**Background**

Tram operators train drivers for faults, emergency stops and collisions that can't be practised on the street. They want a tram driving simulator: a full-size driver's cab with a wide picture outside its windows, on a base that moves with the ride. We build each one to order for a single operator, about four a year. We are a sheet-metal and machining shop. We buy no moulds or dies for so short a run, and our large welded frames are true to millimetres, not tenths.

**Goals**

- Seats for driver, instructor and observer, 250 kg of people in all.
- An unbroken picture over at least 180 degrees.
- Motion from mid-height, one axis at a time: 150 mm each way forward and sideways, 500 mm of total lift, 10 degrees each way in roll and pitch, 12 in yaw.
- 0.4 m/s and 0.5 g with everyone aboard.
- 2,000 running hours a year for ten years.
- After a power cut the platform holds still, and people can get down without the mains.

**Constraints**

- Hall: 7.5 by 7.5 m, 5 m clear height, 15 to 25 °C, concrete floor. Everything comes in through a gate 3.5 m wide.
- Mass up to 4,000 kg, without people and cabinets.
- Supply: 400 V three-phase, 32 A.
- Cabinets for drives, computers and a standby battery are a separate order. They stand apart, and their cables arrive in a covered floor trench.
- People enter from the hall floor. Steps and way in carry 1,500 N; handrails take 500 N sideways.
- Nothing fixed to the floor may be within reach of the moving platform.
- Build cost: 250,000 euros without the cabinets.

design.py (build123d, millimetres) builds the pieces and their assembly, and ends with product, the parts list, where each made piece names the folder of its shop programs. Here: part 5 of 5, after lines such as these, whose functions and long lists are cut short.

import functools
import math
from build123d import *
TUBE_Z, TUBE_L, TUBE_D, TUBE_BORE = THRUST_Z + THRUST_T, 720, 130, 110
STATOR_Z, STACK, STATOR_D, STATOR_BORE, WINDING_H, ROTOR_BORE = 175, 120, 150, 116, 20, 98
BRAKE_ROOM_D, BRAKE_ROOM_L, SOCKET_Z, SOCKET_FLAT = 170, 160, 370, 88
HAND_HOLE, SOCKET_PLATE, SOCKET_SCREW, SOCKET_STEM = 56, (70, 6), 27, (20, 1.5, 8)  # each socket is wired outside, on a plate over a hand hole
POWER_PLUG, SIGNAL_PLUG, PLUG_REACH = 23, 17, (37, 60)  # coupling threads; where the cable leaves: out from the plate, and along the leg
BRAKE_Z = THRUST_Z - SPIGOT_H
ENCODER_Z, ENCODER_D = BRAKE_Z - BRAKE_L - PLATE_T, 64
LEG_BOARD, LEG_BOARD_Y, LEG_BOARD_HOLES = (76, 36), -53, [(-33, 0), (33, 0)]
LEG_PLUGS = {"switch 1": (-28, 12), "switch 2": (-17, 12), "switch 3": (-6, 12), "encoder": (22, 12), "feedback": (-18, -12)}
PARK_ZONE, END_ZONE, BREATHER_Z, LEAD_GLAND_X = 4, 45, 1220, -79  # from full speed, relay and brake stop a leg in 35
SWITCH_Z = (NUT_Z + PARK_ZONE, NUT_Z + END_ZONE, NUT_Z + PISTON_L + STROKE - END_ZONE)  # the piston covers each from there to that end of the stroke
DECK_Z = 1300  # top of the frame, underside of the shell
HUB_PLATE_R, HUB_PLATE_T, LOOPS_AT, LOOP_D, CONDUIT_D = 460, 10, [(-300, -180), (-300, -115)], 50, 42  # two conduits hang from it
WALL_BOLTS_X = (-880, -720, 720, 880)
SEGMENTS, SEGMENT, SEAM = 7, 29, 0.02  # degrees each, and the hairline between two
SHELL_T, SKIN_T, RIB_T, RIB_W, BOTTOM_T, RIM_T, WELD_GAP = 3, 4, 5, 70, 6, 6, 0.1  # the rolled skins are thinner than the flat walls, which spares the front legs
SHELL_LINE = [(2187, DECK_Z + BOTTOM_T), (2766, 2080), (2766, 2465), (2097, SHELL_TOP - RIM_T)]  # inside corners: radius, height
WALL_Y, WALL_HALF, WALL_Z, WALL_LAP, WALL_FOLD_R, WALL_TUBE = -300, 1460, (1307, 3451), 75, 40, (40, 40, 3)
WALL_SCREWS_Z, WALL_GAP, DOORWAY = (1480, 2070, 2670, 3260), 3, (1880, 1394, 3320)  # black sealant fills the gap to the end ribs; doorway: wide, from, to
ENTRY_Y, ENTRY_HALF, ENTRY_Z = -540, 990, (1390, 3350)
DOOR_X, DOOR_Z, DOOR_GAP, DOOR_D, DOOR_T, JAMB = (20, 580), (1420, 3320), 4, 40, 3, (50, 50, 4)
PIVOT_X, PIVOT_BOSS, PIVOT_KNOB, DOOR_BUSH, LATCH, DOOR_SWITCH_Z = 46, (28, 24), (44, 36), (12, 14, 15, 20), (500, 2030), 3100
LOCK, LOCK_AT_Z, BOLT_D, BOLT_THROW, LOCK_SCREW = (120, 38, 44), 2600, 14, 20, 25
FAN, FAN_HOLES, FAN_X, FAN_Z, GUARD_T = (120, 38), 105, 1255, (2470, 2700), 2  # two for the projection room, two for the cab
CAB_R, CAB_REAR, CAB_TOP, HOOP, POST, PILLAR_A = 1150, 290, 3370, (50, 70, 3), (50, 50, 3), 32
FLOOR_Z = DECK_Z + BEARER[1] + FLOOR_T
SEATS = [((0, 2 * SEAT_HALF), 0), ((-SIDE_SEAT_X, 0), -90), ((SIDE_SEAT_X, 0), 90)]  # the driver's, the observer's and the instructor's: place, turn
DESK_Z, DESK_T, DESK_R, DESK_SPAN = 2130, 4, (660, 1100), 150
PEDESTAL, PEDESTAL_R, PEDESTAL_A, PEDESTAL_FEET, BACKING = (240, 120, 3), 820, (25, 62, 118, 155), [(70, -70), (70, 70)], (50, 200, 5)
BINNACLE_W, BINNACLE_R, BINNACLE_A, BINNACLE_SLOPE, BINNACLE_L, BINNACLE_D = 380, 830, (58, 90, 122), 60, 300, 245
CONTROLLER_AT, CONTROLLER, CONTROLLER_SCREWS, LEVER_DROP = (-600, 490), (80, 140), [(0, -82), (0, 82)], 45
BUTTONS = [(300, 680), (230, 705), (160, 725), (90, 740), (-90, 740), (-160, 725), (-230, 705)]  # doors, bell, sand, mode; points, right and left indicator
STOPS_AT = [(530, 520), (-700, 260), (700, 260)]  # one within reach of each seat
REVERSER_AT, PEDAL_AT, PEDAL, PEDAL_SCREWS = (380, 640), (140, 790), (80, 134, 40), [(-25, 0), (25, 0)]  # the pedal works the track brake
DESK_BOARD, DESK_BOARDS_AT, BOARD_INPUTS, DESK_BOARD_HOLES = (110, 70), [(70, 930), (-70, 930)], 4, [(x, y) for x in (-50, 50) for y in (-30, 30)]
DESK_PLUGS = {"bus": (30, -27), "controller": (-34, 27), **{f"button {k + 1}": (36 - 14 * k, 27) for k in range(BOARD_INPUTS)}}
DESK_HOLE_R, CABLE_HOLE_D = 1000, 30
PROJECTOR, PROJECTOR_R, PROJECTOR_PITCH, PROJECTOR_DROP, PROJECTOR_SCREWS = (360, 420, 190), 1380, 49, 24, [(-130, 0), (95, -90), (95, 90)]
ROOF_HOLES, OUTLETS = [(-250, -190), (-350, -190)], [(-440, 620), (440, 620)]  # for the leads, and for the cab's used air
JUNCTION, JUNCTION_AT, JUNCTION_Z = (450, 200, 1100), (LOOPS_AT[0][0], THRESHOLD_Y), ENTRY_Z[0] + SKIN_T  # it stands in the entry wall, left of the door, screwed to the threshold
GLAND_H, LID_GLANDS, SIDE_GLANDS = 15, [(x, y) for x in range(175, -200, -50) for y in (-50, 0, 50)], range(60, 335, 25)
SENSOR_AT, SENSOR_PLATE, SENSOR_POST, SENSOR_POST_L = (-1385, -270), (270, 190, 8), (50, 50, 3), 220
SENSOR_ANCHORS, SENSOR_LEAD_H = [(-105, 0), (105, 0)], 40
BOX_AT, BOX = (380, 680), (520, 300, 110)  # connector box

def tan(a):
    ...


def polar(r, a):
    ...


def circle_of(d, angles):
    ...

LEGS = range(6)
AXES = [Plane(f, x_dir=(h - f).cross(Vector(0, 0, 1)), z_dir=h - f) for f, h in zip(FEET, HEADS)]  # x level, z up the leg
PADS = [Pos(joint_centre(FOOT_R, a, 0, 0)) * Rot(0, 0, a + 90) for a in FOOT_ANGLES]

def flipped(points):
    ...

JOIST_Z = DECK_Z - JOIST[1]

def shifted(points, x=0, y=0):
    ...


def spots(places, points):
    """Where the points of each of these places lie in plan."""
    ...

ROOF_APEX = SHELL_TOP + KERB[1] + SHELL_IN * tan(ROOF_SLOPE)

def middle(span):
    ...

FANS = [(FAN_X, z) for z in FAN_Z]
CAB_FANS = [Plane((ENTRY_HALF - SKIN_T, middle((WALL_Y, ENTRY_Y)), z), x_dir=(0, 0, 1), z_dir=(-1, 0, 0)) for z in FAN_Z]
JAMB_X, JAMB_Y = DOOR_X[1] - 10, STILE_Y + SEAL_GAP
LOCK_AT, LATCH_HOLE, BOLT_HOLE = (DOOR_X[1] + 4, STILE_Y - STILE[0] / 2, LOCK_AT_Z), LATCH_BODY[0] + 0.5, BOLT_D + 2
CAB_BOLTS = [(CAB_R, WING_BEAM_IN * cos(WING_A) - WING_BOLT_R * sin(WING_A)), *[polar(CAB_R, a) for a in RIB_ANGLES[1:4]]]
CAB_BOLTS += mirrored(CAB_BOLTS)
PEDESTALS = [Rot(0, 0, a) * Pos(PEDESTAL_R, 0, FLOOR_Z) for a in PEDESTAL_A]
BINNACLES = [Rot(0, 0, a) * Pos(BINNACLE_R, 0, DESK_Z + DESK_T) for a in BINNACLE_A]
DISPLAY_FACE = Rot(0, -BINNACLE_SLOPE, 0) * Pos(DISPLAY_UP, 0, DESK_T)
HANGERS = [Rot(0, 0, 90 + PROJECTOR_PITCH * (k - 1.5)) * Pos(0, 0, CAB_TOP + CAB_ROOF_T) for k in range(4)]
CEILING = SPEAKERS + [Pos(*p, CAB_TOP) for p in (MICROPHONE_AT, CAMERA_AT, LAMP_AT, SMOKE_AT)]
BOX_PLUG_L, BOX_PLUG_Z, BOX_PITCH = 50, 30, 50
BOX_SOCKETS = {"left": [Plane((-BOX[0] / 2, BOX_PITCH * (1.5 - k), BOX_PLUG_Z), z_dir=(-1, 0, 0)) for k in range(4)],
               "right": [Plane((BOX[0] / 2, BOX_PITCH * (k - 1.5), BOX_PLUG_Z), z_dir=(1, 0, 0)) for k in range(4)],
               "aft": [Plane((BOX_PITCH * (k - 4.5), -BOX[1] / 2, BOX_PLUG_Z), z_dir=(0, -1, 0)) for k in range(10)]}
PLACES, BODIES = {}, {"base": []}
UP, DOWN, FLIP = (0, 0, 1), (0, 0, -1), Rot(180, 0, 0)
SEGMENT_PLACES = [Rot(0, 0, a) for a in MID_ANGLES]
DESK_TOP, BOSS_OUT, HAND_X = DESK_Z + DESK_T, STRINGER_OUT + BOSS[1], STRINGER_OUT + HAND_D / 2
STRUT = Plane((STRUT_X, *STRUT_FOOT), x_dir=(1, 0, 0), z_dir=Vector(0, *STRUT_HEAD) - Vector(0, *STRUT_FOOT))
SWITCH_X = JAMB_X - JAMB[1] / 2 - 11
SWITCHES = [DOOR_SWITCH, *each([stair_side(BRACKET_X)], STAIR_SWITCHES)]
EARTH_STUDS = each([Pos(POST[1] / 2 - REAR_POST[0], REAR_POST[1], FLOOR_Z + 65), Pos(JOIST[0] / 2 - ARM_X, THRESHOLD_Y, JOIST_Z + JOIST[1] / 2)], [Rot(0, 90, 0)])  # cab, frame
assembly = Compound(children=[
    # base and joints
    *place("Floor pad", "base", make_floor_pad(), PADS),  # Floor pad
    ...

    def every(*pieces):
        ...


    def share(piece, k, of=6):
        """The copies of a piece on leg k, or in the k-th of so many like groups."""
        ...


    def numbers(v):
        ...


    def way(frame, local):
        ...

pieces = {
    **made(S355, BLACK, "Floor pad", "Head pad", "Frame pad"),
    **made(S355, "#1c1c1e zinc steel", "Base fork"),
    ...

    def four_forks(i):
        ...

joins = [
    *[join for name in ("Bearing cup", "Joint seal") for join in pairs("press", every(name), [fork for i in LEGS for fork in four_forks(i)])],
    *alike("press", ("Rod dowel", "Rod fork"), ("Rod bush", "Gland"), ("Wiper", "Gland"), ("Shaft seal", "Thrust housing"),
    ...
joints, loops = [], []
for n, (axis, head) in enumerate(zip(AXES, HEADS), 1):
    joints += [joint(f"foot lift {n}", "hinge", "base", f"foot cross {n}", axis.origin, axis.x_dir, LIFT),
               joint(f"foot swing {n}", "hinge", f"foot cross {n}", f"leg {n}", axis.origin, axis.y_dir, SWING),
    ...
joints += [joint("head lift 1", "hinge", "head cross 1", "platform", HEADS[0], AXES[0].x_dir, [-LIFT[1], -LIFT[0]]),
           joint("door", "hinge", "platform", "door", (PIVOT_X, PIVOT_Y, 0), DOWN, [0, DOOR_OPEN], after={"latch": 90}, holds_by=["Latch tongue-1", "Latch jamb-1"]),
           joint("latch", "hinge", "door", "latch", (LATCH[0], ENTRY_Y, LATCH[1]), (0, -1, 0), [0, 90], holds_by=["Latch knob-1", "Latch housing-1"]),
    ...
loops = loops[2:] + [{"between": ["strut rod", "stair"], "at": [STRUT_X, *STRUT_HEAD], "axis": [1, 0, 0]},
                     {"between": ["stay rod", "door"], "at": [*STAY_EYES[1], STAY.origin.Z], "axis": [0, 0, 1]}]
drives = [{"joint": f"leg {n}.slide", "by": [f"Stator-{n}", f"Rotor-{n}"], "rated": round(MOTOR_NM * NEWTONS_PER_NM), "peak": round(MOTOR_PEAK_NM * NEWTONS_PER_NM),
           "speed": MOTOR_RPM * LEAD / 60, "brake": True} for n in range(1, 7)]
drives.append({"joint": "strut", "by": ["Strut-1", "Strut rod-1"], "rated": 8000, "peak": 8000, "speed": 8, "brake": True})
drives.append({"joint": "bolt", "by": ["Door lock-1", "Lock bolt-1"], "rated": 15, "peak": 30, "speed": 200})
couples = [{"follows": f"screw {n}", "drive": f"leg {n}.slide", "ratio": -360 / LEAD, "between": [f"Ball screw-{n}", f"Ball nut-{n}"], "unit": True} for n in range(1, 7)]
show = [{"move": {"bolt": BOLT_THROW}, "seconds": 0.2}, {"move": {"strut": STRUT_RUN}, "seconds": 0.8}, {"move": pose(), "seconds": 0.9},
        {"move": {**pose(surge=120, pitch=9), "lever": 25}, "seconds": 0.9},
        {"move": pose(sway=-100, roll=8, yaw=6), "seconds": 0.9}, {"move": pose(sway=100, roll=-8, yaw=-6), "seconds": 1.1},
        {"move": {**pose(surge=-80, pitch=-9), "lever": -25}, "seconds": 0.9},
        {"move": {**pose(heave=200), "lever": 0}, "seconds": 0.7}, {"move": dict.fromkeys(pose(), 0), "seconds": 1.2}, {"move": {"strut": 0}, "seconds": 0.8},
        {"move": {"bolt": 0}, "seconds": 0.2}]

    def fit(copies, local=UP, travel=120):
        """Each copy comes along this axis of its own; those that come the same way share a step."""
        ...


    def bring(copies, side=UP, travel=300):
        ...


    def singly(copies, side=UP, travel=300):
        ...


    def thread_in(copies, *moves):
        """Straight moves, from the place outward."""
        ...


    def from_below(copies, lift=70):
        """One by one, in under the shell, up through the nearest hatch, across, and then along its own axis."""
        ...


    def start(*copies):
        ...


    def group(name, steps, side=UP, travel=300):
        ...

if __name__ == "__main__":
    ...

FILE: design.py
    def leg_steps(i):
        def own(*names):
            return [copy for name in names for copy in share(name, i)]

        def fork_steps(k):
            cups, cones = (share(name, 4 * i + k, 24) for name in ("Bearing cup", "Bearing cone"))
            return start(four_forks(i)[k]) + fit(share("Joint seal", 4 * i + k, 24), travel=40) + [step for cup, cone in zip(cups, cones) for step in bring([cup, cone], way(PLACES[cup], UP), 40)]

        def trunnions(k):
            return fit(share("Trunnion shim", 4 * i + k, 24), travel=40) + fit(share("Trunnion", 4 * i + k, 24), travel=70)

        n, up, down, side = i + 1, AXES[i].z_dir, -AXES[i].z_dir, AXES[i].x_dir
        bearings = zip(own("Thrust bearing outer ring"), own("Thrust bearing inner ring"))
        return [
            *start(*own("Ball screw", "Ball nut")), *fit(own("Nut nipple"), travel=20),
            *group(f"piston {n}", start(*own("Piston")) + [{"put": own("Guide band"), "in_place": "opened"}], up, 560),
            *bring(own("Striker"), down, 540), *bring(own("Nut screw"), down, 60), *bring(own("Rod"), up, 440), *bring(own("Rod plug"), up, 50),
            *group(f"cap {n}", start(*own("Bearing cap")) + bring(own("Lower buffer"), up, 30), down, 520),
            *[step for rings in bearings for step in bring(list(rings), down, 440)], *bring(own("Bearing nut"), down, 410),
            *group(f"thrust housing {n}", start(*own("Thrust housing")) + bring(own("Shaft seal"), down, 20) + fit(own("Thrust nipple"), travel=20), down, 440),
            *bring(own("Cap screw"), down, 90), *bring(own("Lead gland"), up, 30), *bring(own("Outer tube"), up, 880), *bring(own("Tube tie rod"), up, 60),
            *group(f"gland {n}", start(*own("Gland")) + singly(own("Rod bush", "Wiper"), up, 60) + bring(own("Upper buffer"), down, 30), up, 220),
            *bring(own("Tie nut")[:4], up, 40), *fit(own("Limit switch", "Breather", "Port plug"), travel=30),
            *bring(own("Brake key"), side, 30), *bring(own("Brake", "Brake disc"), down, 380),
            *group(f"encoder plate {n}", start(*own("Encoder plate")) + bring(own("Leg spacer"), down, 20) + bring(own("Leg board"), down, 20) + bring(own("Leg board screw"), down, 20), down, 320),
            *bring(own("Brake screw"), down, 100), *bring(own("Encoder ring", "Encoder reader"), down, 320), *fit(own("Ring screw"), travel=70), *bring(own("Reader screw"), down, 30),
            *bring(own("Hub key"), side, 30), *group(f"rotor {n}", start(*own("Rotor hub")) + bring(own("Rotor"), down, 130), down, 210),
            *bring(own("Hub nut"), down, 160), *bring(own("Tail bearing outer ring", "Tail bearing inner ring"), down, 60),
            # the stator slides over the magnets on three strips of 0.5 polyester, which are then drawn out at the rear
            *group(f"motor {n}", start(*own("Motor housing")) + bring(own("Stator"), down, 210), down, 390),
            *group(f"leg fork {n}", fork_steps(1) + bring(own("Rear cover"), up, 30) + bring(own("Leg fork screw"), up, 130), down, 100),
            *bring(own("Motor tie rod"), up, 470), *bring(own("Tie nut")[4:], up, 40),
            # the leads' free ends are fetched out of the hand holes, and their contacts clipped into the sockets
            *[step for lid, socket, s in zip(own("Socket plate"), own("Signal socket", "Socket"), (-1, 1)) for step in group(f"{socket} on its plate", start(lid) + fit([socket], travel=20), side * s, 30)],
            *fit(own("Socket plate screw"), travel=20), *fit(own("Plug", "Signal plug"), travel=30),
            *group(f"foot block {n}", start(*own("Foot block")) + fit(own("Foot nipple"), travel=20), down, 110), *trunnions(1), *group(f"base fork {n}", fork_steps(0), DOWN, 160), *trunnions(0),
            *group(f"rod fork {n}", fork_steps(2) + bring(own("Rod dowel"), down, 20), up, 30), *bring(own("Rod fork screw"), up, 190),
            *group(f"head block {n}", start(*own("Head block")) + fit(own("Head nipple"), travel=20), up, 110), *trunnions(2), *group(f"top fork {n}", fork_steps(3), UP, 160), *trunnions(3)]

    def segment_steps(k):
        def own(*names):
            return [copy for name in names for copy in share(name, k, SEGMENTS)]

        out = way(SEGMENT_PLACES[k], (1, 0, 0))
        return [*start(*own("Bottom plate")), *bring(own("Rib"), UP, 50), *bring(own("Screen rail", "Upper rail"), out, 300),
                *group(f"rim {k + 1}", start(*own("Rim plate")) + bring(own("Light trap"), DOWN, 20), UP, 100),
                *singly(own("Lower skin", "Band skin", "Upper skin"), out, 100), *bring(own("Vent"), UP, 20), *bring(own("Vent screw"), UP, 20)]

    AFT, AHEAD, LEFT, RIGHT, CLEAR_WAY_X = (0, -1, 0), (0, 1, 0), (-1, 0, 0), (1, 0, 0), middle((DOOR_X[0], JAMB_X - JAMB[1] / 2))
    frame = [*start("Long beam-1"), *singly(["Short beam-1", "Long beam-3", "Short beam-3", "Long beam-2", "Short beam-2", "Spine-1", "Hub plate-1"], UP, 100),
             *bring(every("Frame pad"), DOWN, 50), *bring(every("Loop grommet"), UP, 30), *bring(every("Outrigger", "Wing beam", "Sill arm", "Bearer stool"), UP, 100), *fit(["Earth stud-2"], travel=30),
             *bring(every("Threshold", "Long bearer", "Short bearer", "Seat bearer", "Driver bearer", "Sill frame"), UP, 100), *thread_in(["Threshold grommet-1"], (0, 0, -20), (0, -600, 0))]
    desk = [*start("Desk-1"), *bring(["Desk trim-1"], AFT, 80), *bring(every("Pedestal"), DOWN, 50), *bring(every("Desk grommet"), UP, 20), *bring(every("Binnacle"), UP, 50), *fit(every("Display"), travel=70), *fit(every("Display screw"), travel=20),
            *bring(every("Controller case", "Controller lever"), UP, 120), *bring(every("Controller screw", "Push button", "Reverser") + every("Stop button")[:3], UP, 40),
            *bring(every("Contact block", "Desk spacer"), DOWN, 40), *bring(every("Desk board"), DOWN, 20), *bring(every("Desk board screw"), DOWN, 20)]
    floor = [*start("Rear floor-1"), *group("desk", desk, UP, 100),
             *group("front floor", start("Front floor-1") + bring(["Pedal-1"], UP, 50) + fit(every("Pedal screw"), travel=50), DOWN, 100),
             *[step for k, p in enumerate(PEDESTALS) for step in thread_in(share("Pedestal screw", k, len(PEDESTALS)), (0, 0, 55), way(p, (400, 0, 0)))],
             *bring(every("Backing plate"), DOWN, 40), *fit(every("Floor nut"), travel=40)]
    cab = [*start("Foot hoop-1"), *bring(every("Cab post"), UP, 50), *bring(["Top hoop-1"], UP, 50), *bring(every("Rear roof beam", "Front roof beam"), UP, 80),
           *bring(["Cab skin-1", "Cab brow-1"], RIGHT, 200), *bring(["Cab skin-2", "Cab brow-2"], LEFT, 200), *bring(["Cab roof-1"], UP, 50),
           *bring(every("Lead grommet", "Roof grommet"), UP, 20), *bring(every("Hanger stud"), DOWN, 100), *fit(["Earth stud-1"], travel=30),
           {"put": every("Side bead"), "in_place": "poured"}, *bring(["Side window-1"], RIGHT, 100), *bring(["Side window-2"], LEFT, 100),
           *bring(every("Speaker", "Microphone", "Camera", "Cab lamp", "Smoke detector"), DOWN, 200), *fit(every("Ceiling screw"), travel=20)]
    rear_wall = [*start("Entry wall-1"), *bring(every("Hinge jamb", "Wall boss", "Door ramp"), AHEAD, 260),
                 *group("latch jamb", start("Latch jamb-1") + bring(["Stay lug-1"], LEFT, 30) + fit(every("Rivet nut"), travel=30), AHEAD, 260), *bring(["Door seal-1"], AFT, 100),
                 *bring(["Dark wall-1"], AHEAD, 50), *bring(["Header-1"], AHEAD, 50), *bring(["Air box-1"], AFT, 260),
                 *fit(every("Fan", "Door switch"), travel=50), *fit(every("Fan guard"), travel=20), *thread_in(every("Door lock", "Lock bolt"), (40, 0, 0), (0, 400, 0)),
                 *fit(every("Fan screw", "Lock screw") + every("Switch screw")[:2], travel=60)]
    door = [*start("Door-1"), *bring(every("Door boss", "Door stile") + ["Stay lug-2"], AHEAD, 70), *bring(["Door magnet-1"], AHEAD, 30), *fit(every("Door bush"), travel=30), *bring(["Door washer-2"], UP, 20),
            *bring(every("Latch housing", "Latch knob"), AFT, 130), *fit(every("Latch nut"), travel=120)]
    roof = [*start("Kerb-1"), *singly(every("Roof panel", "Aft roof panel"), UP, 50), *bring(every("Roof rib", "Aft roof rib"), UP, 50), *bring(["Roof hub-1"], UP, 30)]
    foot_frame = [*start("Foot bar-1"), *bring(every("Foot arm"), UP, 80), *bring(every("Rest bar", "Foot tab", "Foot peg", "Pivot block", "Strut block"), UP, 80), *bring(["Switch bracket-1"], UP, 50),
                  *fit(every("Stair bush", "Stair switch"), travel=40), *fit(every("Switch screw")[2:], travel=30)]
    flight = [*start("Stringer-1"), *bring(every("Stair boss")[:2], LEFT, 40), *bring(every("Stair tie"), RIGHT, 50),
              *group("right stringer", start("Stringer-2") + bring(["Stair boss-3"], RIGHT, 40), RIGHT, 50),
              *[step for k, out in ((1, LEFT), (2, RIGHT))
                for step in group(f"rail {k}", start(f"Handrail-{k}") + bring([f"Mid post-{k}"], DOWN, 50) + bring([f"Knee rail-{k}"], out, 50), out, 50)],
              *fit(every("Post screw"), travel=50), *bring(["Stair magnet-1"], LEFT, 30), *bring(every("Tube plug"), DOWN, 20), *fit(every("Knee rail plug"), DOWN, 20), *bring(every("Tread", "Landing"), AFT, 400), *fit(every("Tread screw"), travel=30)]
    order = [*start("Floor pad-1"), *singly(every("Floor pad")[1:], UP, 50), *bring(every("Pad anchor"), UP, 60)]
    for i in LEGS:
        order += group(f"leg {i + 1}", leg_steps(i), UP, 30) + bring(share("Base fork screw", i), UP, 50)
    order += [*bring(["Connector box-1"], UP, 100), *bring(["Stop button-4"], UP, 40), *bring(every("Head pad"), UP, 50), *bring(every("Top fork screw", "Frame dowel"), UP, 70),
              *group("upper frame", frame, UP, 100), *bring(every("Frame screw"), DOWN, 60), *bring(every("Middle grating", "Side grating"), UP, 30), *bring(every("Grating screw"), UP, 30),
              *group("cab", cab, UP, 100), *[step for copy, (x, y) in zip(every("Cab screw"), CAB_BOLTS) for step in thread_in([copy], (0, 0, 200), (-x, -y, 0), (0, -1000, 0))],
              *bring(every("Cab nut"), DOWN, 100),
              {"group": "floor", "steps": floor}, *thread_in(["@floor"], (0, 0, 45), (0, -1700, 0)),
              *[step for copy in every("Floor screw") for step in thread_in([copy], (0, 0, 50), (-PLACES[copy].position.X, 0, 0), (0, -1500, 0))],
              *[step for name, lift in (("Seat sleeve", 50), ("Seat", 20), ("Seat screw", 50)) for step in thread_in(every(name), (0, 0, lift), (0, -1500, 0))]]
    for k in (3, 2, 4, 1, 5, 0, 6):
        order += group(f"segment {k + 1}", segment_steps(k), way(SEGMENT_PLACES[k], RIGHT), 1500) + from_below(share("Shell screw", k, SEGMENTS))
    order += [*from_below(every("Seam screw", "Seam nut")), *[step for copy, s in zip(every("Cab collar"), (1, -1)) for step in thread_in([copy], (20 * s, 20, 15), (0, 0, 2300))],
              {"group": "rear wall", "steps": rear_wall}, *thread_in(["@rear wall"], (0, -20, 0), (0, 0, 100), (0, -600, 0)),
              *[step for copy, x in zip(every("Wall screw"), WALL_BOLTS_X) for step in thread_in([copy], (0, 0, 100), (middle(DOOR_X) - x, 0, 0), (0, -600, 0))],
              *thread_in(["Junction box-1"], (0, 0, 40), (0, 50, 0), (CLEAR_WAY_X - JUNCTION_AT[0], 0, 0), (0, -700, 0)),
              *[step for copy in every("Junction screw") for step in thread_in([copy], (0, 0, 400), (0, 200, 0), (CLEAR_WAY_X - PLACES[copy].position.X, 0, 0), (0, -800, 0))],
              *bring(every("Wing"), AFT, 100), *fit(every("Wing screw"), travel=40), *from_below(every("Wing nut")),
              *[step for copy in every("Seam strap") for step in thread_in([copy], way(PLACES[copy], (-850, 0)), (0, 0, 2200))],
              *[step for k, move in ((0, (-950, 320)), (6, (-950, -320)), *[(k, (-850, 0)) for k in range(1, 6)])
                for step in thread_in([f"Screen panel-{k + 1}"], way(SEGMENT_PLACES[k], move), (0, 0, 2200))], *from_below(every("Screen screw")),
              {"put": every("Screen filler"), "in_place": "poured"}, *[step for copy in ("Door shim-1", "Door washer-1") for step in thread_in([copy], (0, 0, 10), (0, -600, 0))],
              *group("door", door, AFT, 200), *fit(every("Door pivot"), travel=60),
              *[step for copy in every("Latch tongue", "Tongue washer", "Tongue screw") for step in thread_in([copy], (0, 250, 0), (0, 0, 600), (0, 1450, 0), (0, 0, 1000))],
              *[step for copies in (every("Door stay", "Stay rod"), every("Stay pin")) for step in thread_in(copies, (0, 0, -700), (0, 1770, 0), (0, 0, 1100))],
              {"put": every("Windscreen bead"), "in_place": "poured"}, *thread_in(["Windscreen-1"], (0, 200, 0), (0, 0, 1500)),
              *[step for k in range(4) for step in group(f"hanger {k + 1}", start(f"Projector hanger-{k + 1}") + fit(share("Projector screw", k, 4), travel=60) + fit(share("Projector nut", k, 4), travel=60), UP, 200)],
              *bring(every("Hanger nut"), UP, 30), *from_below(every("Projector"), 400), *bring(every("Hatch cover"), DOWN, 150), *bring(every("Hatch screw"), DOWN, 150),
              *group("roof", roof, UP, 200), *bring(every("Kerb screw"), UP, 30),
              *[step for k in (1, 2) for step in group(f"guard {k}", start(f"Guard foot-{k}") + bring([f"Guard-{k}"], UP, 50), UP, 100)], *bring(every("Guard screw"), UP, 60),
              *group("foot frame", foot_frame, UP, 100), *group("sensor", start("Sensor plate-1") + singly(["Sensor post-1", "Park sensor-1"], UP, 50) + fit(["Post grommet-1"], travel=20), LEFT, 100), *singly(every("Small anchor"), UP, 40),
              *group("flight", flight, (0, -0.5, 0.866), 300), *thread_in(every("Strut", "Strut rod"), (0, -80, 0), (-400, 0, 0)), *fit(every("Stair pin"), travel=60)]

    # ------------------------------------------------------------ cables; the cabinets are left out, so all end at the connector box
    # Rails, all from the cabinet's 400 V 32 A supply:
    #   560 V link: six servo drives of 13 A, 33 A for two seconds, behind two contactors that the stop circuit opens
    #   96 V return battery of 17 Ah: feeds the link through a diode and two contactors of its own, for the return to park alone, which takes 9 A a motor at 35 V at most
    #   230 V 16 A: platform supply -> first conduit -> junction box -> four projectors (2.2 A each), amplifier and a 24 V 10 A power supply
    #   24 V 25 A, with a battery of 17 Ah: the drives' logic and the motion computer (7 A), brakes (1.9 A each), leg boards (0.2 A each), door lock (0.4 A),
    #     safety controller and its switches, park sensor, the operator's intercom, and, once the legs are parked, the stair actuator (8 A)
    #   24 V 10 A on the platform: displays, video receivers, desk boards, four fans, and the charger of the standby battery
    #   24 V 1 A from that 7 Ah battery in the junction box, for five hours without the mains: lamp, intercom, camera, network switch, smoke detector
    #   5 V 0.5 A: a regulator on each leg board for its encoder, and one on each desk board
    # Each motor: its drive -> orange power cable 4 x 1.5 mm2 + two pairs -> M23 socket -> motor lead, which carries the thermistor's pair too
    # Each brake: the drive's brake output -> a pair in the power cable -> brake lead
    # Each encoder and its three switches -> leg board -> M17 socket, which takes no power plug -> orange feedback cable -> the drive's inputs
    #   Over an end switch the drive's safe speed limit is 100 mm/s; a leg that gets there faster is stopped by its brake. So parking needs no override.
    # Stair actuator: reversing contactor -> its own lead. It runs only while a button in sight of the stair is held, and trips at 2500 N, so lifts nobody.
    # Parked means all six legs on their park switches, within 4 of shut, and each drive's safe position saying the same: two channels -> safety controller
    # The floor's park sensor, which only checks them, and the stair's two switches (lowered, tipped): a lead each -> safety controller
    # The cab's three stop buttons, door switch and door lock: two channels each -> junction box -> control cable in the second conduit -> safety controller
    # Four more stop buttons lie in that circuit: on the connector box, the cabinet, the operator's desk and the hall's door
    # The hall is the guarded space: its door is locked for a run, once the operator has walked round the machine and reset the circuit from outside
    #   The safety controller takes that reset only after a button on the wall across the machine from the hall's door has been pressed
    # The drives start only with both doors shut and locked and the stair at its tipped switch; the stair moves only with the legs parked
    # A stop button, smoke, a fault or a power cut: the drives brake on a ramp where they can, all contactors open, and the brakes fall and hold. Nothing moves again by itself.
    #   The return to park is powered, by the mains or the return battery. It needs a reset, and runs only while the operator, who sees the platform, holds its button; any stop button halts it.
    #   Each drive first proves its motor, cable and encoder with a test current, and takes up its load before its brake lifts.
    #   The drives draw the legs to one length, which levels the cab, and then in together, at 25 mm/s and in 16 s at most.
    #   A leg that fails its test stays braked. The other five come to its length, where the level platform presses on all six,
    #   and follow it down as the held button lifts its brake in pulses of 50 ms, about 3 at a time.
    #   The stair is lowered by the battery or by its crank, and its lowered switch frees the door's bolt. The bolt also opens without current, and by its knob.
    # Earth: each leg by its power cable and socket; cab and frame each by a lead of 6 mm2 to its stud; each shell segment by its four serrated screws
    # Leads are tied to the tubes and plates that they follow; the ties are not drawn
    # Video: image computers -> a fibre cable of twelve cores in the second conduit -> receivers in the junction box -> a video lead to each projector and display
    # Master controller, reverser, pedal and buttons -> two desk boards -> RS-485; all else on the platform has one lead from the junction box
    ORANGE, RUBBER, LEAD_GREY, EARTH = "#e8741c plastic", "black rubber", "grey plastic", "#9ab82a plastic"

    def cable(d, finish, bend, *runs):
        """Runs of (body, corner, corner, ...). Corners are rounded to the bend radius, or to what their sides leave; a cable flexes in the first bend of a run."""
        corners = [(body, Vector(p)) for body, *points in runs for p in points]
        sides = [b - a for (_, a), (_, b) in zip(corners, corners[1:])]
        room = [side.length * (0.95 if k in (0, len(sides) - 1) else 0.49) for k, side in enumerate(sides)]
        through = [(*corners[0], sides[0])]
        for k, (come, go) in enumerate(zip(sides, sides[1:])):
            (before, _), (body, corner) = corners[k:k + 2]
            cut = min(bend * tan(come.get_angle(go) / 2), *room[k:k + 2])
            through += [(before, corner - come.normalized() * cut, come), (body, corner + go.normalized() * cut, go)]
        through.append((*corners[-1], sides[-1]))
        return {"d": d, "finish": finish, "through": [[body, [round(c, 1) for c in p], numbers(v.normalized())] for body, p, v in through]}

    def within(frame, *points):
        return [(frame * Pos(*p)).position for p in points]

    def into_box(row, k, d, reach=300):
        """Off the floor and into a plug of the connector box."""
        socket = BOX_SOCKETS[row][k]
        plug, out = socket.origin + Vector(BOX_AT) + socket.z_dir * BOX_PLUG_L, socket.z_dir
        return [plug + out * reach - Vector(0, 0, BOX_PLUG_Z - d / 2), plug + out * 90, plug]

    def leg_leads(i):
        def lead(d, finish, *points):
            return cable(d, finish, 5 * d, (f"leg {i + 1}", *within(AXES[i].location, *points)))

        def plug(name, drop):
            x, y = LEG_PLUGS[name]
            return [(x, LEG_BOARD_Y - y, drop), (x, LEG_BOARD_Y - y, ENCODER_Z - 15.6)]

        # the leads of motor, brake and board lie in a loop, which reaches 80 out of the hand hole
        winding, pins, tip, low = STATOR_Z + STACK + WINDING_H, SOCKET_FLAT + SOCKET_PLATE[1] + 20, -TUBE_D / 2 - 30, ENCODER_Z - 40
        leads = [lead(7, LEAD_GREY, (*polar(64, 150), winding), (*polar(64, 150), winding + 25), (*polar(72, 90), winding + 25), (42, 50, winding + 25), (36, 0, SOCKET_Z - 2), (pins, 0, SOCKET_Z - 2)),
                 lead(3, RUBBER, (*polar(75.5, 35), BRAKE_Z - 20), (*polar(79.5, 35), ENCODER_Z + 15), (*polar(79.5, 35), winding + 15), (*polar(70, -30), winding + 15),
                      (*polar(60, -30), SOCKET_Z + 4), (58, 0, SOCKET_Z + 4), (pins, 0, SOCKET_Z + 4)),
                 lead(3.5, RUBBER, (0, 45, ENCODER_Z - 10), (0, 45, low), (27, 0, low), *plug("encoder", low)),
                 lead(6, LEAD_GREY, *plug("feedback", winding + 12)[::-1], (-66, -15, winding + 12), (-66, 42, winding + 20), (-28, 42, SOCKET_Z - 10), (-28, 0, SOCKET_Z), (-pins, 0, SOCKET_Z))]
        for k, (z, (dx, dy)) in enumerate(zip(SWITCH_Z, circle_of(3.6, (180, 60, 300)))):
            x, out, over = LEAD_GLAND_X + dx, tip - 15 - 4 * k, TUBE_Z + 42 - 4 * (k > 0)
            leads.append(lead(3, ORANGE, (tip, 0, z), (out, 0, z), (out, dy, over), (x, dy, over), (x, dy, BRAKE_Z - 11),
                              (*polar(79.5, 196 + 3 * k), ENCODER_Z + 20), (*polar(79.5, 196 + 3 * k), low - 4 * k), *plug(f"switch {k + 1}", low - 4 * k)))
        return leads

    def pad_cables(pad, side, row, sockets, via=lambda k: []):
        """The four cables of two legs pass the feet, loop behind the pad to one side, and run along the floor."""
        sides = [(2 * pad, -1), (2 * pad, 1), (2 * pad + 1, -1), (2 * pad + 1, 1)][::side]
        for k, ((i, s), gate, socket) in enumerate(zip(sides, (-120, -15, 15, 120), sockets)):
            x, back, wide, d = s * (SOCKET_FLAT + SOCKET_PLATE[1] + PLUG_REACH[0]), 25 * k - 380, side * (400 - 18 * k), 13 if s > 0 else 11
            yield cable(d, ORANGE, 160, (f"leg {i + 1}", *within(AXES[i].location, (x, 0, SOCKET_Z - PLUG_REACH[1]), (x, 0, 0))),
                        ("base", *within(PADS[pad], (side * gate, back, 6.5), (wide, back, 6.5), (wide, 200, 6.5)), *via(k), *into_box(row, socket, d)))

    cables = [lead for i in LEGS for lead in leg_leads(i)]
    cables += [*pad_cables(0, 1, "aft", (6, 5, 4, 3)), *pad_cables(1, -1, "right", range(4)),
               *pad_cables(2, -1, "left", range(4), lambda k: [(-830 - 10 * k, 1090 - 18 * k, 6.5), (-400, 920 - 25 * k, 6.5)])]
    jx, jy = JUNCTION_AT
    for k, ((lx, ly), ways) in enumerate(zip(LOOPS_AT, ([0], [-8, 8]))):  # mains in one conduit, fibres and control in the other; each is over 2700 long, and spans 1860 at most
        by, plug, y, under_floor = 60 * k - 30, into_box("aft", k, CONDUIT_D)[-1], jy + 18 * k - 14, JOIST_Z + 44 + 20 * k
        cables.append(cable(CONDUIT_D, RUBBER, 200, ("platform", (lx, ly, JOIST_Z + 2), (lx, ly, 1050), (lx - 60, ly, 850)),
                            ("base", (-640 + by, 100 + by, 170), (-570 + by, 390 + by, 170), (-300 + by, 400 + by, 520 - by), (plug.X - 60, 330, 480 - by), (plug.X, 170, BOX_PLUG_Z), plug)))
        cables += [cable(13, RUBBER, 40, ("platform", (jx + dx, y, JUNCTION_Z), (jx + dx, y, under_floor), (lx + dx, ly, under_floor), (lx + dx, ly, JOIST_Z + 2))) for dx in ways]

    def round_the_stair(k, d):
        """Over the foot frame's right arm, and along the floor outside it."""
        y, out = -1865 + 12 * k, -12 * k
        return [(590, y, 62), (700, y, 62), (790, y, d / 2), (990 + out, y + 35, d / 2), (960 + out, -1600, d / 2), (1140 - out, -1200, d / 2), (1140 - out, -550, d / 2), *into_box("aft", 7 + k, d)]

    cables += [cable(8, RUBBER, 120, ("strut", *within(STRUT.location, (34, 0, 120), (130, 0, 120))), ("base", (-130, -1865, 4), (500, -1865, 4), *round_the_stair(0, 8))),
               *[cable(5, RUBBER, 60, ("base", *within(switch, (0, -35, 9), (0, -87, 9)), *round_the_stair(k, 5))) for k, switch in enumerate(SWITCHES[1:], 1)],
               cable(4, "#d8a030 plastic", 60, ("base", (*SENSOR_AT, SENSOR_PLATE[2] + SENSOR_POST_L - 20), *[(*p, SENSOR_PLATE[2] + SENSOR_LEAD_H) for p in (SENSOR_AT, (-1335, SENSOR_AT[1]))],
                                                (-1235, -450, 2), (-1125, -555, 2), (-920, -535, 2), *into_box("aft", 2, 4)))]

    def cab_lead(d, *points, finish=RUBBER):
        return cable(d, finish, 6 * d, ("platform", *points))

    lid, glands, low = JUNCTION_Z + JUNCTION[2] + GLAND_H, iter(shifted(LID_GLANDS, jx, jy)), FLOOR_Z + 20

    def from_lid(d, z, *points):
        """Up from the next gland on the junction box's lid to this height."""
        gland = next(glands)
        return cab_lead(d, (*gland, lid), (*gland, z), *points)

    def over_door(d, k, x, *points):
        """From the junction box's lid, and along under the entry wall's top as far as x."""
        y, z = jy + 5 + 8 * k, ENTRY_Z[1] - 15
        return from_lid(d, z, (0, y, z), (x, y, z), *points)

    def riser(d, hole, seat, *points):
        """From the junction box's lid, up the entry wall, under the doorway's head and through the cab's roof."""
        (x, y), wall, head = shifted([seat], *ROOF_HOLES[hole])[0], ENTRY_Y + 40 + seat[1], DOORWAY[2] - 40 - seat[1]
        return from_lid(d, lid + 120, (x, wall, lid + 400), (x, wall, head), (x, y, head), (x, y, Vector(points[0]).Z), *points)

    def from_side(d, k, *points, **more):
        return cab_lead(d, *[(jx - JUNCTION[0] / 2 - out, jy, JUNCTION_Z + SIDE_GLANDS[k]) for out in (GLAND_H, 80)], *points, **more)

    def behind_seat(d, k, *points):
        """From the junction box's side, along the floor, and behind the left seat."""
        x, y, r = -853 - 8 * k, -376 - 8 * k, 975 + 12 * k
        return from_side(d, k, (-740, y, low), (x, y, low), (x, -260, low), (-r, -150, low), (-r, 190, low), *points)

    def to_desk(d, k, a, *points):
        """On from there, up by the left pedestal, and under the desk as far as this angle."""
        r, first = 975 + 12 * k, PEDESTAL_A[-1]
        chords = math.ceil((first - a) / 20)
        return behind_seat(d, k, (*polar(r, first), low), *[(*polar(r, first + (a - first) * n / chords), DESK_Z - 60) for n in range(chords + 1)], *points)

    def desk_plug(board, name, drop):
        x, y = shifted(flipped([DESK_PLUGS[name]]), *DESK_BOARDS_AT[board])[0]
        return [(x, y, DESK_Z - drop), (x, y, DESK_Z - 15.6)]

    def stop_block(k, by=0):
        x, y = STOPS_AT[k]
        return [(x, y + by, DESK_Z - 90), (x, y + by, DESK_Z - 50)]

    over, seats, side, lock_end, hole_x = CAB_TOP + 35, circle_of(38, range(0, 360, 30)), -PROJECTOR[1] / 2, LOCK_AT[0] + LOCK[0], ROOF_HOLES[1][0]
    cables += [over_door(5, 0, SWITCH_X, (SWITCH_X, jy, DOOR_SWITCH_Z + 90), *[(SWITCH_X, JAMB_Y + JAMB[0] / 2, DOOR_SWITCH_Z + up) for up in (90, 35)]),
               over_door(5, 1, lock_end + 100, *[(lock_end + out, LOCK_AT[1], z) for out, z in ((100, DOOR_SWITCH_Z), (100, LOCK_AT_Z), (0, LOCK_AT_Z))])]
    cables += [over_door(4, 2 + k, 900 + 8 * k, *within(seat.location, (0, 100, 86 - 8 * k), (0, 100, FAN[1] / 2), (0, FAN[0] / 2, FAN[1] / 2))) for k, seat in enumerate(CAB_FANS)]
    for k, hanger in enumerate(HANGERS):  # mains and video
        for d, seat, r, y in ((10, polar(18, 90 * k), PROJECTOR_R + 40, side - 95), (7, polar(18, 90 * k + 45), PROJECTOR_R - 40, side - 75)):
            cables.append(riser(d, 0, seat, *within(hanger, (500, y, 60), (r, y, 30), (r, y, -130), (r, side, -130))))
    cables += [riser(5, 1, seat, (hole_x + seat[0], 6 * k - 90, over), (x, y, over), (x, y, CAB_TOP)) for k, (seat, (x, y)) in enumerate(zip(seats, spots(CEILING, [(0, 0)])))]
    cables += [riser(4, 1, seat, *[(along, WALL_Y + 22, over - 10) for along in (hole_x + 60, x + 90 + 6 * k)], (x + 90 + 6 * k, WALL_Y + 22, z), (x + FAN[0] / 2, WALL_Y + 22, z))
               for k, (seat, (x, z)) in enumerate(zip(seats[-2:], FANS))]
    for k, (a, binnacle) in enumerate(zip(BINNACLE_A, BINNACLES)):  # supply and video
        for n, by in enumerate((-4, 4)):
            hole = within(binnacle, (DESK_HOLE_R - BINNACLE_R, by, -64), (DESK_HOLE_R - BINNACLE_R, by, 62))
            cables.append(to_desk(6, 2 + 2 * k + n, a + 12, *hole, *within(binnacle * DISPLAY_FACE, (0, 3 * by, -45))))
    cables += [behind_seat(6, 0, (-770, 190, low), (-760, 275, low), (-760, 275, DESK_Z - 90), *stop_block(1)), to_desk(6, 1, 45, *stop_block(0, 8)), cab_lead(6, *stop_block(0, -8)[::-1], *stop_block(2)),
               *[to_desk(6, 8 + board, 100, *desk_plug(board, "bus", 60)) for board in (0, 1)],
               cab_lead(5, (*REVERSER_AT, DESK_Z - 50), (*REVERSER_AT, DESK_Z - 100), *desk_plug(0, "controller", 100), finish=LEAD_GREY),
               cab_lead(5, (*CONTROLLER_AT, DESK_TOP - 100), (*CONTROLLER_AT, DESK_Z - 135), *desk_plug(1, "controller", 135), finish=LEAD_GREY),
               cab_lead(4, *[(PEDAL_AT[0], PEDAL_AT[1] + PEDAL[1] / 2 + y, FLOOR_Z + 15) for y in (0, 160)], (PEDAL_AT[0], PEDAL_AT[1] + PEDAL[1] / 2 + 160, DESK_Z - 115),
                        *desk_plug(1, f"button {BOARD_INPUTS}", 115), finish=LEAD_GREY)]
    cab_stud, frame_stud = [(stud * Pos(0, 0, 14)).position for stud in EARTH_STUDS]
    cables += [from_side(4, -1, *[(x, y, cab_stud.Z) for x, y in ((-915, -350), (-915, -220), (cab_stud.X, -220))], cab_stud + (0, 5.8, 0), finish=EARTH),
               cab_lead(4, (jx - 20, jy, JUNCTION_Z), (jx - 20, jy, DECK_Z - 15), (frame_stud.X, jy, DECK_Z - 15), frame_stud + (0, 0, 5.8), finish=EARTH)]
    cables += [cab_lead(3, (*p, DESK_Z - 50), (*p, DESK_Z - 75), *desk_plug(k // BOARD_INPUTS, f"button {k % BOARD_INPUTS + 1}", 75), finish=LEAD_GREY) for k, p in enumerate(BUTTONS)]

    product = {
        "name": "ADS 350 tram driving simulator", "yearly": 4, "pieces": pieces, "bodies": BODIES, "joins": joins, "joints": joints, "loops": loops, "couples": couples, "drives": drives,
        "tools": [{"on": "Rear floor-1", "at": [*SEATS[0][0], FLOOR_Z + 600], "payload_kg": 250}],  # three people
        "cables": cables, "order": order, "show": show,
        "stands": False, "mounted": every("Floor pad", "Foot tab", "Sensor plate", "Connector box"),
        "carries": [{"on": ["Rear floor-1"], "newtons": 2500}, {"on": ["Landing-1"], "newtons": 1500}, {"on": ["Middle grating-1"], "newtons": 1500}],
        "spec": {"grams": 3340000, "size": [2 * (SHELL_LINE[1][0] + SHELL_T), None, round(ROOF_APEX + 26)], "volts": 400, "watts": 20000},
    }
